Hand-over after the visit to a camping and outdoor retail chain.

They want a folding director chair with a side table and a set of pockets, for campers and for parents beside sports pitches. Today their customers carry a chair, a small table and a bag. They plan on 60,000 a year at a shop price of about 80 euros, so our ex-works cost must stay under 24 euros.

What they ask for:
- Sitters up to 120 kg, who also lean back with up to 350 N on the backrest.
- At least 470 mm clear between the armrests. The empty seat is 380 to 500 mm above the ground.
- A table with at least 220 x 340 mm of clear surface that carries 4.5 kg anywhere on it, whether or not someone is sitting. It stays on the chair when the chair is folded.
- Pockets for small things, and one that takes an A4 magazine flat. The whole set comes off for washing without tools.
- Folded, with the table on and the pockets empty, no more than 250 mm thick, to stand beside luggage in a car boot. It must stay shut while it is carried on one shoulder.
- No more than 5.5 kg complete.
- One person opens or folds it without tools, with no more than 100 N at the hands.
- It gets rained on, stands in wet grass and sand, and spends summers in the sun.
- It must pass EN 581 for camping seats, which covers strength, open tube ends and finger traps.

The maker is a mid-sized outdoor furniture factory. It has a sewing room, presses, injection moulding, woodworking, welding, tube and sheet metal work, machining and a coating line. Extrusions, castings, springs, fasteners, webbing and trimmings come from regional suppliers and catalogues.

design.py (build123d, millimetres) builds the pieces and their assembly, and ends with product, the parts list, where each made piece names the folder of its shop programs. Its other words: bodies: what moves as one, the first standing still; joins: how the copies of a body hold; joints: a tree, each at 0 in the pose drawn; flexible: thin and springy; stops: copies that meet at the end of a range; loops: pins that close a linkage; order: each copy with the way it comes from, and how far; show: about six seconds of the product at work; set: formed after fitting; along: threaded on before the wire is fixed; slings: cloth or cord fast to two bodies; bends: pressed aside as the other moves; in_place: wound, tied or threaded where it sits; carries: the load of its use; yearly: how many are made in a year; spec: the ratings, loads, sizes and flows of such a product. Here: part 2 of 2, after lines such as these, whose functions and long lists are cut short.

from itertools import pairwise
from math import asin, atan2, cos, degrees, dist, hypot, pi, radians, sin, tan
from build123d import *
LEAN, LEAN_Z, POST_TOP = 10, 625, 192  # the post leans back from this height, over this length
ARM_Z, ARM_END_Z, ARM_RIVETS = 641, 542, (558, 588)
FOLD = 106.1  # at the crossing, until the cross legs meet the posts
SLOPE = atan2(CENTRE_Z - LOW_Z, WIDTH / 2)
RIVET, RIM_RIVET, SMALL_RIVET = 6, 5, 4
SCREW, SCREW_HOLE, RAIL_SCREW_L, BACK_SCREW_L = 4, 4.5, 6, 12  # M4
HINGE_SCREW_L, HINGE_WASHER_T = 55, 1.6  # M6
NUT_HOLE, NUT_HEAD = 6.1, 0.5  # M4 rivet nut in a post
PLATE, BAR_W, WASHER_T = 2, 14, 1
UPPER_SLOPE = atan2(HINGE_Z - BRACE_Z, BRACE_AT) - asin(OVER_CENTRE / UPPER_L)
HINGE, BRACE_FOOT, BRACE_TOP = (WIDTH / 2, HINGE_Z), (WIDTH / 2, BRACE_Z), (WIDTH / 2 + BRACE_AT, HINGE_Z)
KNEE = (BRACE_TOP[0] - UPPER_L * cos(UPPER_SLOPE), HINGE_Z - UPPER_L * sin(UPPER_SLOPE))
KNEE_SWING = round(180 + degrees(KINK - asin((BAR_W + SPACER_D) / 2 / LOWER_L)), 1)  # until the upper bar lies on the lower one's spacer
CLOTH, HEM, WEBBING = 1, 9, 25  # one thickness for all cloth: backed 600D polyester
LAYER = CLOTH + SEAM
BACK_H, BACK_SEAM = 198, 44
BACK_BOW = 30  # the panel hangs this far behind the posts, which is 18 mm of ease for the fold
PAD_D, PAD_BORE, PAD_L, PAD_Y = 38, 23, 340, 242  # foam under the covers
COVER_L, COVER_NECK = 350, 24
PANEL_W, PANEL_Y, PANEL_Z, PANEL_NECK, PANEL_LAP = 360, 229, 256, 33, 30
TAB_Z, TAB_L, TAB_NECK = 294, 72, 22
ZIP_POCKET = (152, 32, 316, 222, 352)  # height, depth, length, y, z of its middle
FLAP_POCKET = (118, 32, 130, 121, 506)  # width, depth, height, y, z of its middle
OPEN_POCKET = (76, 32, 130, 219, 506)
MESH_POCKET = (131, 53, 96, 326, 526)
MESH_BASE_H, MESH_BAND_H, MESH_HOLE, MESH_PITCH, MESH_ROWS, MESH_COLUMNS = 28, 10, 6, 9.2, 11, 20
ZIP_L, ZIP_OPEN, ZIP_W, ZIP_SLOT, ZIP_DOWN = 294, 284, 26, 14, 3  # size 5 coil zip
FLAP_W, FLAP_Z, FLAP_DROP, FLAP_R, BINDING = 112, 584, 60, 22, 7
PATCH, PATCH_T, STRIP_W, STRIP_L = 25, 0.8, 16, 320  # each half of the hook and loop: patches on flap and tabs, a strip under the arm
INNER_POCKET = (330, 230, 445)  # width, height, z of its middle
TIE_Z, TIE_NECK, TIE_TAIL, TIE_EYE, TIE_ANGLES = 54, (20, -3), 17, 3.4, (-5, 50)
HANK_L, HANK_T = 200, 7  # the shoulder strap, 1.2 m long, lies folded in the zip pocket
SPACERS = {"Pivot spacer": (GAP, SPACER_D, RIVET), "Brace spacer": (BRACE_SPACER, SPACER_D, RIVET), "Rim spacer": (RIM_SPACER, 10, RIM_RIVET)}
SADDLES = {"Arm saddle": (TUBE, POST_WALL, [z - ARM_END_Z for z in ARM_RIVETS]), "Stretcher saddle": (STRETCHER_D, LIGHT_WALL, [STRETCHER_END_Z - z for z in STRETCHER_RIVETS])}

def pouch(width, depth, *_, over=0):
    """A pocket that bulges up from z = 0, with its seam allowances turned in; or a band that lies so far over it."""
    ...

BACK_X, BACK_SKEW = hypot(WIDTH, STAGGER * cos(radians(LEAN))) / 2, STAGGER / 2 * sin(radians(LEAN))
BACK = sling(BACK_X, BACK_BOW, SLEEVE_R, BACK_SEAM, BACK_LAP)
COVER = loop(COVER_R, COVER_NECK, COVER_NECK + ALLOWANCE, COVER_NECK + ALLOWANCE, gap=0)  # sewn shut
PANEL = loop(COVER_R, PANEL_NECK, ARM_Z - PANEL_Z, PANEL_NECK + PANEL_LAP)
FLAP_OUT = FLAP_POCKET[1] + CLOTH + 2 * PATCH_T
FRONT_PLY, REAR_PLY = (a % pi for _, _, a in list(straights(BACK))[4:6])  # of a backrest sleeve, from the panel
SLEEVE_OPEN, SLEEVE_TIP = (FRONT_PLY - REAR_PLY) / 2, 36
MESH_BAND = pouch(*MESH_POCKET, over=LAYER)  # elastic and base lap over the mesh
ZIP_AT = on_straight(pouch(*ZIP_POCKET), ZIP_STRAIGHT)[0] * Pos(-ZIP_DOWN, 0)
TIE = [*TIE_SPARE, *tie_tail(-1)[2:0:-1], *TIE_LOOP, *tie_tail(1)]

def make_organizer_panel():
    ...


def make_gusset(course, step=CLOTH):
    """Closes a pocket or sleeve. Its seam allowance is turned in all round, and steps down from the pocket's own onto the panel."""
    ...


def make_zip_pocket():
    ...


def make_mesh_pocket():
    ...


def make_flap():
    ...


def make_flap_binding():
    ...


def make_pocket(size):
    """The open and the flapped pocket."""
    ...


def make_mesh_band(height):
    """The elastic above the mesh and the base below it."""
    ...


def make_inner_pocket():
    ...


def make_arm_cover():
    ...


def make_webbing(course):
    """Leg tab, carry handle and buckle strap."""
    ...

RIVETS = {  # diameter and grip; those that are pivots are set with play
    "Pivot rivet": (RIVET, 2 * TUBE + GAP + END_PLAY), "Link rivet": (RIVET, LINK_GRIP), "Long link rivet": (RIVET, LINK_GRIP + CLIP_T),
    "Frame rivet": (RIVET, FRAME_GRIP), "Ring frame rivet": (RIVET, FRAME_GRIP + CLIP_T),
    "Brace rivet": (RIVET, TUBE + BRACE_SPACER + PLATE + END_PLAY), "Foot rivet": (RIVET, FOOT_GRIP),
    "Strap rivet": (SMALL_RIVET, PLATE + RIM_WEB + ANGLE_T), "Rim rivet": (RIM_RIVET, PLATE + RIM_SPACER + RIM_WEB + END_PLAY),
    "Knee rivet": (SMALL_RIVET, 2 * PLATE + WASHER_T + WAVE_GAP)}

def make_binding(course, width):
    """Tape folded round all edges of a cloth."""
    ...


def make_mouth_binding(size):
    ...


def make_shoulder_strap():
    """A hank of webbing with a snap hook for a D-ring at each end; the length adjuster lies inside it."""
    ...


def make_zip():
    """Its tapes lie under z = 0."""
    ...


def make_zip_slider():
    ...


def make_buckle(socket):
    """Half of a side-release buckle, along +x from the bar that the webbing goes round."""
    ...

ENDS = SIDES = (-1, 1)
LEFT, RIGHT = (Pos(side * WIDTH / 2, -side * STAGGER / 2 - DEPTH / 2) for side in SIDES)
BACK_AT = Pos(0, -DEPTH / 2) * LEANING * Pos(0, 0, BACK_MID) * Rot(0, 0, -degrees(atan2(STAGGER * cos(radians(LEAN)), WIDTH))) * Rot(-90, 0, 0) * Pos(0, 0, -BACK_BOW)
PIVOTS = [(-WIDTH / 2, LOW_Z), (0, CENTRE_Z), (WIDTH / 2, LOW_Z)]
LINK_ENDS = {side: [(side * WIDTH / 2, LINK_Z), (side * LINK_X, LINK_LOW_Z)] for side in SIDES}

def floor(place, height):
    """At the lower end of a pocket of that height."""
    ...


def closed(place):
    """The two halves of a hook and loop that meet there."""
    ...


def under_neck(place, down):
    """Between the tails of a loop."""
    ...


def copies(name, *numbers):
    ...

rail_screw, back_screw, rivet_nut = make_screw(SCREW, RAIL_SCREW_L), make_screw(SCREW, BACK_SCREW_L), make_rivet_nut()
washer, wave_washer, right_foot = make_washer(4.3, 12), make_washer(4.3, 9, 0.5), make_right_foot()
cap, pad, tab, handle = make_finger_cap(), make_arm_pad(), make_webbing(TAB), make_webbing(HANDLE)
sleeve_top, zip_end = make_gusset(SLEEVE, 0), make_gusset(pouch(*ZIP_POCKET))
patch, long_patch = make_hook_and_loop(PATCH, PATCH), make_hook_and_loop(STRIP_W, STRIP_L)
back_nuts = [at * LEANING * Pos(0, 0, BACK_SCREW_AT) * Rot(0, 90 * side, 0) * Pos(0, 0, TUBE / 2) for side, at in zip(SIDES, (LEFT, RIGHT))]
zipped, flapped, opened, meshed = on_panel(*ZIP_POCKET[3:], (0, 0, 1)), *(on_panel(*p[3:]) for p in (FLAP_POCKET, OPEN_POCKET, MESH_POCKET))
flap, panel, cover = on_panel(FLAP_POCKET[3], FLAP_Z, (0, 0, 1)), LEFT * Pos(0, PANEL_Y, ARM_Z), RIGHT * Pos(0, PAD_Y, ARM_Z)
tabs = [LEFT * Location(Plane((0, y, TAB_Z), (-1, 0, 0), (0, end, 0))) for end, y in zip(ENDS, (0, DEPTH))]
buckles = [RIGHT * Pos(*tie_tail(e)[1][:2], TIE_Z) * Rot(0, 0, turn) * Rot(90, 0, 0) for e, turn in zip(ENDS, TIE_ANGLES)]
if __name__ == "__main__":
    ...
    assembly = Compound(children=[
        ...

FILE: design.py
        BACK_AT * make_binding(BACK, BACK_H),  # Backrest binding-1
        *[BACK_AT * Pos(side * BACK_X, (1 - side) * BACK_SKEW - BACK_H / 2, BACK_BOW) * Rot(0, side * (90 - degrees(REAR_PLY + SLEEVE_OPEN)) - 90, 0) * Rot(-90, 0, 0) * sleeve_top for side in SIDES],  # Sleeve top
        *[at * rivet_nut for at in back_nuts],  # Rivet nut

        *[at * Pos(0, 0, NUT_HEAD) * washer for at in back_nuts],  # Backrest washer
        *[at * Pos(0, 0, NUT_HEAD + WASHER_T) * back_screw for at in back_nuts],  # Backrest screw
        *[at * Pos(0, PAD_Y, ARM_Z) * pad for at in (LEFT, RIGHT)],  # Arm pad
        cover * make_arm_cover(),  # Arm cover-1
        cover * make_binding(COVER, COVER_L),  # Cover binding-1
        panel * make_organizer_panel(),  # Organizer panel-1
        panel * make_binding(PANEL, PANEL_W),  # Panel binding-1
        *[at * long_patch for at in under_neck(panel, PANEL_NECK + 2 + STRIP_W / 2)],  # Hook and loop strip
        *[at * tab for at in tabs],  # Leg tab
        *[at * patch for place in tabs for at in under_neck(place, TAB_NECK + PATCH / 2)],  # Hook and loop
        LEFT * Location(Plane((LAYER / 2, PANEL_Y, INNER_POCKET[2]), (0, 0, 1), (1, 0, 0))) * make_inner_pocket(),  # Inner pocket-1
        zipped * make_zip_pocket(),  # Zip pocket-1
        *[floor(zipped * Rot(0, 0, turn), ZIP_POCKET[2]) * zip_end for turn in (180, 0)],  # Zip pocket end
        zipped * ZIP_AT * Pos(0, 0, -CLOTH / 2) * make_zip(),  # Zip-1
        zipped * ZIP_AT * Pos(0, ZIP_OPEN / 2 - 6, -CLOTH / 2) * make_zip_slider(),  # Zip slider-1
        zipped * Pos(CLOTH + (WEBBING - ZIP_POCKET[0]) / 2, 0, HANK_T) * make_shoulder_strap(),  # Shoulder strap-1
        flapped * make_pocket(FLAP_POCKET),  # Flap pocket-1
        flapped * make_mouth_binding(FLAP_POCKET),  # Flap pocket binding-1
        floor(flapped, FLAP_POCKET[2]) * make_gusset(pouch(*FLAP_POCKET)),  # Flap pocket floor-1
        flap * make_flap(),  # Flap-1
        flap * Pos(0, 0, FLAP_OUT + CLOTH / 2) * make_flap_binding(),  # Flap binding-1
        *[at * patch for at in closed(flap * Pos(BINDING + PATCH / 2 - FLAP_DROP, 0, FLAP_OUT - CLOTH / 2 - PATCH_T))],  # Hook and loop
        opened * make_pocket(OPEN_POCKET),  # Open pocket-1
        opened * make_mouth_binding(OPEN_POCKET),  # Open pocket binding-1
        floor(opened, OPEN_POCKET[2]) * make_gusset(pouch(*OPEN_POCKET)),  # Open pocket floor-1
        meshed * make_mesh_pocket(),  # Mesh pocket-1
        meshed * Pos(0, (MESH_POCKET[2] + MESH_BAND_H) / 2) * make_mesh_band(MESH_BAND_H),  # Elastic band-1
        meshed * Pos(0, -(MESH_POCKET[2] + MESH_BASE_H) / 2) * make_mesh_band(MESH_BASE_H),  # Mesh pocket base-1
        floor(meshed, MESH_POCKET[2] + 2 * MESH_BASE_H) * make_gusset(MESH_BAND),  # Mesh pocket floor-1
        RIGHT * Pos(0, 0, TIE_Z) * Rot(-90, 0, 0) * make_webbing(TIE),  # Buckle strap-1
        buckles[0] * make_buckle(False),  # Buckle plug-1
        buckles[1] * make_buckle(True),  # Buckle socket-1
    ])


def made(material, finish, *names):
    return {name: {"folder": name.lower().replace(" ", "_"), "material": material, "finish": finish} for name in names}


def bought(what, material, finish, grams):
    return {"bought": what, "material": material, "finish": finish, "grams": grams}


def both(*names):
    return [f"{name}-{n}" for name in names for n in (1, 2)]


def rear_and_front(name, rear, front):
    return [put([f"{name}-{rear}"], REAR, 60), put([f"{name}-{front}"], FRONT, 60)]


def left_and_right(name):
    return [put([f"{name}-1"], OUT_LEFT, 30), put([f"{name}-2"], OUT_RIGHT, 30)]


def put(names, way, travel):
    return {"put": names, "from": way, "travel": travel}


def pocket_steps(name, *steps):
    """A pocket is sewn together first, then onto the panel."""
    return [{"group": name, "steps": [put([f"{name.capitalize()}-1"], OUT_LEFT, 80), *steps]}, put([f"@{name}"], OUT_LEFT, 80)]


def wrap(name):
    return {"put": [name], "in_place": "wound"}


def hinge(name, on, moves, point, **more):
    return {"name": name, "type": "hinge", "on": on, "moves": moves, "at": [point[0], 0, point[1]], "axis": [0, -1, 0], **more}


def pin(first, second, point):
    return {"between": [first, second], "at": [point[0], 0, point[1]], "axis": [0, -1, 0]}


OUT_LEFT, OUT_RIGHT, REAR, FRONT, BELOW, ABOVE = [-1, 0, 0], [1, 0, 0], [0, -1, 0], [0, 1, 0], [0, 0, -1], [0, 0, 1]
UP_THE_POSTS = [0, -sin(radians(LEAN)), cos(radians(LEAN))]
HANDS = {-1: "left", 1: "right"}
NAVY, CANVAS, BLACK = "#1b3a5c paint", "#62899a fabric", "#18181a fabric"
POCKETS = ["Zip pocket", "Flap pocket", "Flap", "Open pocket", "Mesh pocket base", "Inner pocket"]
GUSSETS = ["Zip pocket end", "Flap pocket floor", "Open pocket floor", "Mesh pocket floor"]
BOUND = {"Seat binding": ("Seat", 10), "Backrest binding": ("Backrest", 11), "Panel binding": ("Organizer panel", 11), "Cover binding": ("Arm cover", 6),
         "Flap pocket binding": ("Flap pocket", 1), "Open pocket binding": ("Open pocket", 1)}  # the cloth that each tape binds, and its grams
PATCHED = ["Leg tab-1", "Leg tab-1", "Leg tab-2", "Leg tab-2", "Flap pocket-1", "Flap-1"]

product = {
    "name": "Folding director chair with side table",
    "yearly": 60000,
    "pieces": {
        **made("aluminium 6061-T6", NAVY, "Left post", "Right post", "Left arm", "Right arm", "Cross frame", "Stretcher"),
        **made("aluminium 6063-T6", NAVY, "Table rim", "Table rail"),
        **{name: {"folder": "link", "material": "structural steel S355", "finish": NAVY} for name in ("Rear link", "Front link")},
        **made("structural steel S355", NAVY, "Hinge strap", "Lower brace", "Rear upper brace", "Front upper brace"),
        **made("steel DC01", NAVY, "Corner angle"),
        **made("plywood", "#232326 paint", "Table top"),  # exterior grade, painted all round
        **made("TPE", "black plastic", "Foot", "Finger cap"),
        **made("PA6", "black plastic", "Right foot", "Hinge spacer", *SPACERS),
        **made("PA6", "#1b3a5c plastic", *SADDLES),
        **made("foam", "black foam", "Arm pad"),  # closed-cell, against rain
        **made("fabric", CANVAS, "Seat", "Backrest", "Sleeve top", "Arm cover", "Organizer panel", "Leg tab", "Flap binding", *POCKETS, *GUSSETS),
        **made("fabric", BLACK, "Mesh pocket", "Elastic band", "Carry handle"),
        "Buckle strap": {"folder": "buckle_strap", "material": "fabric", "finish": BLACK, "flexible": True},

        **{name: bought(f"semi-tubular rivet {d} x {grip + 0.6 * d:.1f}, dome head, steel, black zinc, grips {grip:.1f}", "zinc steel", "blackened steel", round(d * d * (grip + d) / 160, 1)) | {"set": True}
           for name, (d, grip) in RIVETS.items()},
        "Hinge screw": {"bought": f"ISO7045 M{RIVET}x{HINGE_SCREW_L}", "finish": "blackened steel"},
        "Hinge washer": {"bought": f"ISO7089 M{RIVET}", "finish": "blackened steel"},
        "Hinge nut": {"bought": f"ISO10511 M{RIVET}", "finish": "blackened steel"},
        # The two small screws have a locking patch on their threads
        "Rail screw": {"bought": f"ISO7045 M{SCREW}x{RAIL_SCREW_L}", "finish": "blackened steel"},
        "Backrest screw": {"bought": f"ISO7045 M{SCREW}x{BACK_SCREW_L}", "finish": "blackened steel"},
        "Rivet nut": bought("blind rivet nut M4, reduced head, sheet 0.5-3, steel", "zinc steel", "zinc steel", 1.1)
        | {"threads": [{"male": False, "d": SCREW, "pitch": 0.7, "from": [0, 0, -5.5], "to": [0, 0, -10]}]},
        "Backrest washer": bought("large or penny washer ISO7093 M4, 12 x 1, zinc steel", "mild steel", "blackened steel", 0.8),
        "Foot washer": bought("large or penny washer M6, 25 x 1.5, zinc steel", "mild steel", "zinc steel", 5.4),
        "Wave washer": {"bought": "DIN137 M4", "finish": "blackened steel"},
        "Knee washer": bought("plastic washer M4, 4.3 x 12 x 1, wide, nylon", "PA6", "black plastic", 0.1),
        "Plug": bought("short ribbed end plug for 25 x 2 tube", "polyethylene", "black plastic", 2.4),
        "Post plug": bought("tube end plug or cap, plug for tube dia. 25 x 1-2.5", "polyethylene", "black plastic", 2.9),
        "D-ring": bought("D-ring 20 mm with clip", "zinc steel", "blackened steel", 4),
        **{name: bought("polyester binding tape 22 mm", "fabric", CANVAS, grams) for name, (_, grams) in BOUND.items()},
        "Hook and loop": bought("hook or loop tape 25 mm, sew-on", "fabric", BLACK, 0.2),
        "Hook and loop strip": bought("hook or loop tape 16 mm, sew-on", "fabric", BLACK, 1.7),
        "Shoulder strap": bought("adjustable shoulder strap, 25 mm webbing, 1.2 m, with two snap hooks", "fabric", BLACK, 45),
        "Zip": bought(f"coil zip, size 5, {ZIP_L} mm", "PA6", "black plastic", 6),
        "Zip slider": bought(f"coil zip, size 5, {ZIP_L} mm", "zinc", "chrome", 3),
        "Buckle plug": bought("flat snap buckle for 25 mm webbing, acetal", "pom", "black plastic", 2.8),
        "Buckle socket": bought("flat snap buckle for 25 mm webbing, acetal", "pom", "black plastic", 3.2),
    },

    "bodies": {
        # The bound seat and backrest each hang between two bodies (see slings) and are listed with a third, which doesn't hold them;
        # what is sewn to them goes with the tube that it lies on
        "left side": [],
        "right side": ["Right post-1", "Right arm-1", "Stretcher-2", "Post plug-2", "Ring frame rivet-1", "D-ring-2", "Arm pad-2", "Arm cover-1", "Cover binding-1",
                       "Seat-1", "Seat binding-1", "Arm saddle-2", *copies("Stretcher saddle", 3, 4),
                       "Rivet nut-2", "Backrest washer-2", "Backrest screw-2", "Sleeve top-2", "Buckle strap-1", "Buckle plug-1", "Buckle socket-1",
                       *both("Right foot", "Foot rivet"), *copies("Foot washer", 3, 4), *copies("Frame rivet", 3, 4, 8, 9, 11),
                       *copies("Pivot rivet", 5, 6), *copies("Pivot spacer", 5, 6, 11, 12), *copies("Link rivet", 4, 5),
                       *both("Hinge screw", "Hinge washer", "Hinge nut", "Hinge spacer", "Brace rivet", "Brace spacer")],
        "left rail": ["Cross frame-1", "Backrest-1", "Backrest binding-1", "Carry handle-1", *both("Plug"), *copies("Link rivet", 2, 3), *copies("Pivot spacer", 9, 10)],
        "right rail": ["Cross frame-2", "Carry handle-2", *copies("Plug", 3, 4), *copies("Pivot rivet", 3, 4),
                       *copies("Pivot spacer", 3, 4, 13, 14), *copies("Link rivet", 6, 7)],
        **{f"{hand} {end.lower()} link": [f"{end} link-{n}"] for n, hand in enumerate(HANDS.values(), 1) for end in ("Rear", "Front")},
        "table": ["Table rim-1", "Table rail-1", "Table top-1", *copies("Strap rivet", 1, 2, 3, 4), *both("Corner angle", "Rail screw", "Hinge strap", "Rim rivet", "Rim spacer")],
        "lower braces": both("Lower brace"),
        "upper braces": ["Rear upper brace-1", "Front upper brace-1", *both("Finger cap", "Knee rivet", "Knee washer", "Wave washer")],
    },
    "joins": [
        *[[f"Foot-{n}", leg, "press"] for n, leg in enumerate(("Left post-1", "Left arm-1"), 1)],
        *[[f"Plug-{n}", tube, "press"] for n, tube in enumerate(copies("Cross frame", 1, 1, 2, 2), 1)],
        *[[f"{name}-{n}", post, how] for n, post in enumerate(("Left post-1", "Right post-1"), 1) for name, how in (("Post plug", "press"), ("Rivet nut", "crimp"))],  # a rivet nut is set by its collar
        ["Finger cap-1", "Rear upper brace-1", "press"], ["Finger cap-2", "Front upper brace-1", "press"],
        ["Arm pad-1", "Left arm-1", "press"], ["Arm pad-2", "Right arm-1", "press"], ["Arm cover-1", "Arm pad-2", "press"],
        *[[name, "Organizer panel-1", "sew"] for name in (*both("Leg tab", "Hook and loop strip"), "Zip pocket end-2", *[f"{name}-1" for name in (*POCKETS, *GUSSETS, "Mesh pocket", "Elastic band")])],
        *[[name, "Zip pocket-1", "sew"] for name in ("Zip-1", *both("Zip pocket end"))], ["Shoulder strap-1", "Zip pocket-1", "rests"],
        *[[f"{pocket} floor-1", f"{pocket}-1", "sew"] for pocket in ("Flap pocket", "Open pocket")],
        *[[name, "Mesh pocket base-1", "sew"] for name in ("Mesh pocket floor-1", "Mesh pocket-1")], ["Elastic band-1", "Mesh pocket-1", "sew"],
        *[[f"{name}-1", f"{cloth}-1", "sew"] for name, (cloth, _) in BOUND.items()], ["Flap binding-1", "Flap-1", "sew"],
        *[[name, "Backrest binding-1", "sew"] for name in both("Sleeve top")],  # stitched through tape and sleeve
        *[[f"Sleeve top-{n}", f"Post plug-{n}", "rests"] for n in (1, 2)],
        *[[f"Hook and loop-{n}", cloth, "sew"] for n, cloth in enumerate(PATCHED, 1)],
        *[[name, "Seat-1", "sew"] for name in both("Carry handle")],
        ["Buckle strap-1", "Right post-1", "tie"],  # by a sewn loop, and its eyes hold the buckle's halves
    ],
    "joints": [
        hinge("left pivot", "left side", "right rail", PIVOTS[0]),
        # The taut seat ends the opening; the rails' bends stay 16 mm over the links. Early in the fold the post tops splay 56 mm, which the
        # backrest's ease and the spring of the sides take up. To fold, only the rails are lifted while the feet slide
        hinge("fold", "right rail", "left rail", PIVOTS[1], axis=[0, 1, 0], range=[0, FOLD], after={"knee": KNEE_SWING}, lifted=True),
        hinge("right pivot", "left rail", "right side", PIVOTS[2]),
        *[hinge(f"{hand} {end} link", f"{hand} side", f"{hand} {end} link", LINK_ENDS[side][0]) for side, hand in HANDS.items() for end in ("rear", "front")],
        hinge("brace", "right side", "lower braces", BRACE_FOOT),
        # The raised table is locked by pressing both finger caps until the lugs stop the knees past centre;
        # the wave washers keep them there, brake the table's fall and hold it stowed
        hinge("knee", "lower braces", "upper braces", KNEE, range=[0, KNEE_SWING], holds_by=["Knee washer-1", "Lower brace-1"]),
        hinge("table", "right side", "table", HINGE),
    ],
    "loops": [
        *[pin(f"{hand} {end} link", f"{hand} rail", LINK_ENDS[side][1]) for side, hand in HANDS.items() for end in ("rear", "front")],
        pin("upper braces", "table", BRACE_TOP),
    ],
    "stops": [
        {"joint": "knee", "at": 0, "between": ["Rear upper brace-1", "Lower brace-1"]},
        {"joint": "knee", "at": KNEE_SWING, "between": ["Rear upper brace-1", "Brace spacer-1"]},
        {"joint": "fold", "at": FOLD, "between": ["Cross frame-1", "Left post-1"]},
    ],
    "slings": [[f"{name}-1", "left rail", "right rail"] for name in ("Seat", "Seat binding")] + [[f"{name}-1", "left side", "right side"] for name in ("Backrest", "Backrest binding")],
    "bends": [[cloth, frame] for cloth in ("Backrest-1", "Backrest binding-1") for frame in both("Cross frame")],  # the rising cross legs push the slack cloth aside
    "order": [
        put(["Left arm-1"], ABOVE, 50), {"put": ["Arm pad-1"], "along": "Left arm-1"}, put(["Stretcher-1"], REAR, 60), put(["Left post-1"], REAR, 60),
        put(["Arm saddle-1"], BELOW, 60), put(both("Stretcher saddle"), ABOVE, 40),
        put(copies("Frame rivet", 1, 5, 6, 10), REAR, 60), put(copies("Frame rivet", 2, 7), FRONT, 60),
        {"group": "seat", "steps": [
            put(["Cross frame-2"], ABOVE, 50), {"group": "seat cloth", "steps": [put(["Seat-1"], ABOVE, 50), wrap("Seat binding-1"), put(both("Carry handle"), BELOW, 60)]},
            {"put": ["@seat cloth"], "along": "Cross frame-2"},
            {"put": ["Cross frame-1"], "along": "Seat-1"}, put(copies("Pivot spacer", 3, 4), BELOW, 60), *rear_and_front("Pivot rivet", 3, 4),
            put(both("Plug"), [cos(SLOPE), 0, -sin(SLOPE)], 30), put(copies("Plug", 3, 4), [-cos(SLOPE), 0, -sin(SLOPE)], 30)]},
        put(["@seat"], OUT_RIGHT, 150), put(both("Pivot spacer"), OUT_LEFT, 60), *rear_and_front("Pivot rivet", 1, 2),
        {"group": "right side", "steps": [
            put(["Right arm-1"], ABOVE, 50), {"put": ["Arm pad-2"], "along": "Right arm-1"},
            {"group": "cover", "steps": [put(["Arm cover-1"], ABOVE, 50), wrap("Cover binding-1")]}, {"put": ["@cover"], "along": "Arm pad-2"},
            put(["Foot washer-4"], BELOW, 30), put(["Right foot-2"], BELOW, 30), put(["Foot rivet-2"], FRONT, 60), put(["Stretcher-2"], REAR, 60),
            {"group": "right post", "steps": [put(["Right post-1"], ABOVE, 50), put(["Foot washer-3"], BELOW, 30), put(["Right foot-1"], BELOW, 30), put(["Foot rivet-1"], REAR, 60)]},
            put(["@right post"], REAR, 60),
            put(["Arm saddle-2"], BELOW, 60), put(copies("Stretcher saddle", 3, 4), ABOVE, 40), put(["D-ring-2"], OUT_RIGHT, 60),
            put([*copies("Frame rivet", 3, 8, 11), "Ring frame rivet-1"], REAR, 60), put(copies("Frame rivet", 4, 9), FRONT, 60),
            put([f"Buckle {half}-1" for half in ("plug", "socket")], OUT_RIGHT, 40), {"put": ["Buckle strap-1"], "in_place": "threaded"}]},
        put(["@right side"], OUT_RIGHT, 150), put(copies("Pivot spacer", 5, 6), OUT_RIGHT, 60), *rear_and_front("Pivot rivet", 5, 6),
        put(copies("Pivot spacer", *range(7, 15)), BELOW, 30), *left_and_right("Rear link"), *left_and_right("Front link"), put(["D-ring-1"], OUT_LEFT, 40),
        put(copies("Link rivet", 1, 2, 4, 6), REAR, 40), put([*copies("Link rivet", 3, 5, 7), "Long link rivet-1"], FRONT, 40),
        {"group": "table", "steps": [
            put(["Table rim-1"], ABOVE, 50), put(["Table top-1"], OUT_LEFT, 300), put(both("Corner angle"), OUT_LEFT, 80), put(both("Hinge strap"), OUT_LEFT, 100),
            put(copies("Strap rivet", 1, 2), REAR, 20), put(copies("Strap rivet", 3, 4), FRONT, 20), put(["Table rail-1"], OUT_LEFT, 60), put(both("Rail screw"), OUT_LEFT, 30),
            *rear_and_front("Rim spacer", 1, 2), put(["Rear upper brace-1"], REAR, 20), put(["Front upper brace-1"], FRONT, 20), *rear_and_front("Rim rivet", 1, 2),
            put(both("Knee washer"), ABOVE, 20), put(both("Lower brace"), OUT_LEFT, 40), *rear_and_front("Wave washer", 1, 2), *rear_and_front("Knee rivet", 1, 2),
            put(both("Finger cap"), [sin(UPPER_SLOPE), 0, -cos(UPPER_SLOPE)], 20), *rear_and_front("Hinge spacer", 1, 2)]},
        put(["@table"], OUT_RIGHT, 100), put(both("Brace spacer"), OUT_RIGHT, 400), *rear_and_front("Brace rivet", 1, 2),
        *rear_and_front("Hinge screw", 1, 2), *[put([f"Hinge {name}-{n}"], way, 15) for name in ("washer", "nut") for n, way in ((1, FRONT), (2, REAR))],
        *[put(both(name), BELOW, 30) for name in ("Foot washer", "Foot")], put(both("Post plug"), UP_THE_POSTS, 30), *left_and_right("Rivet nut"),
        {"group": "backrest", "steps": [put(["Backrest-1"], ABOVE, 50), wrap("Backrest binding-1"), put(both("Sleeve top"), UP_THE_POSTS, 20)]},
        put(["@backrest"], UP_THE_POSTS, 220), *left_and_right("Backrest washer"), *left_and_right("Backrest screw"),
        {"group": "organizer", "steps": [
            put(["Organizer panel-1"], ABOVE, 50), *[wrap(name) for name in (*both("Hook and loop strip"), "Panel binding-1")], put(["Inner pocket-1", *both("Leg tab")], OUT_RIGHT, 60),
            *[put([name], ABOVE, 40) for name in copies("Hook and loop", 1, 2, 3, 4)],
            *pocket_steps("mesh pocket", put(["Elastic band-1"], ABOVE, 30), put(["Mesh pocket base-1"], BELOW, 30), put(["Mesh pocket floor-1"], BELOW, 30)),
            *pocket_steps("open pocket", put(["Open pocket binding-1"], ABOVE, 30), put(["Open pocket floor-1"], BELOW, 30)),
            *pocket_steps("flap pocket", put(["Flap pocket binding-1"], ABOVE, 30), put(["Flap pocket floor-1"], BELOW, 30), put(["Hook and loop-5"], OUT_LEFT, 30)),
            *pocket_steps("flap", put(["Flap binding-1"], OUT_LEFT, 30), put(["Hook and loop-6"], OUT_RIGHT, 20)),
            *pocket_steps("zip pocket", put(["Zip-1", "Zip slider-1"], OUT_RIGHT, 60), *rear_and_front("Zip pocket end", 1, 2))]},
        # Its sleeve and tabs are opened, laid round arm and legs, and closed by their hook and loop
        {"put": ["@organizer"], "in_place": "opened"}, {"put": ["Shoulder strap-1"], "in_place": "threaded"},
    ],
    "show": [{"move": {"knee": knee, "fold": fold}, "seconds": 1.6} for knee, fold in ((KNEE_SWING, 0), (KNEE_SWING, FOLD), (KNEE_SWING, 0), (0, 0))],
    # The table's rating holds anywhere on it with a sitter; the empty chair bears it at the middle, and with its pockets off tips with an estimated 46 N on the outer rim.
    "carries": [{"on": ["Seat-1"], "newtons": 1330}, {"on": ["Table top-1"], "newtons": 50}],
    "spec": {"size": [930, None, 838], "grams": 4200, "loads": [{"on": "Table top-1", "newtons": 50, "way": BELOW}]},
}
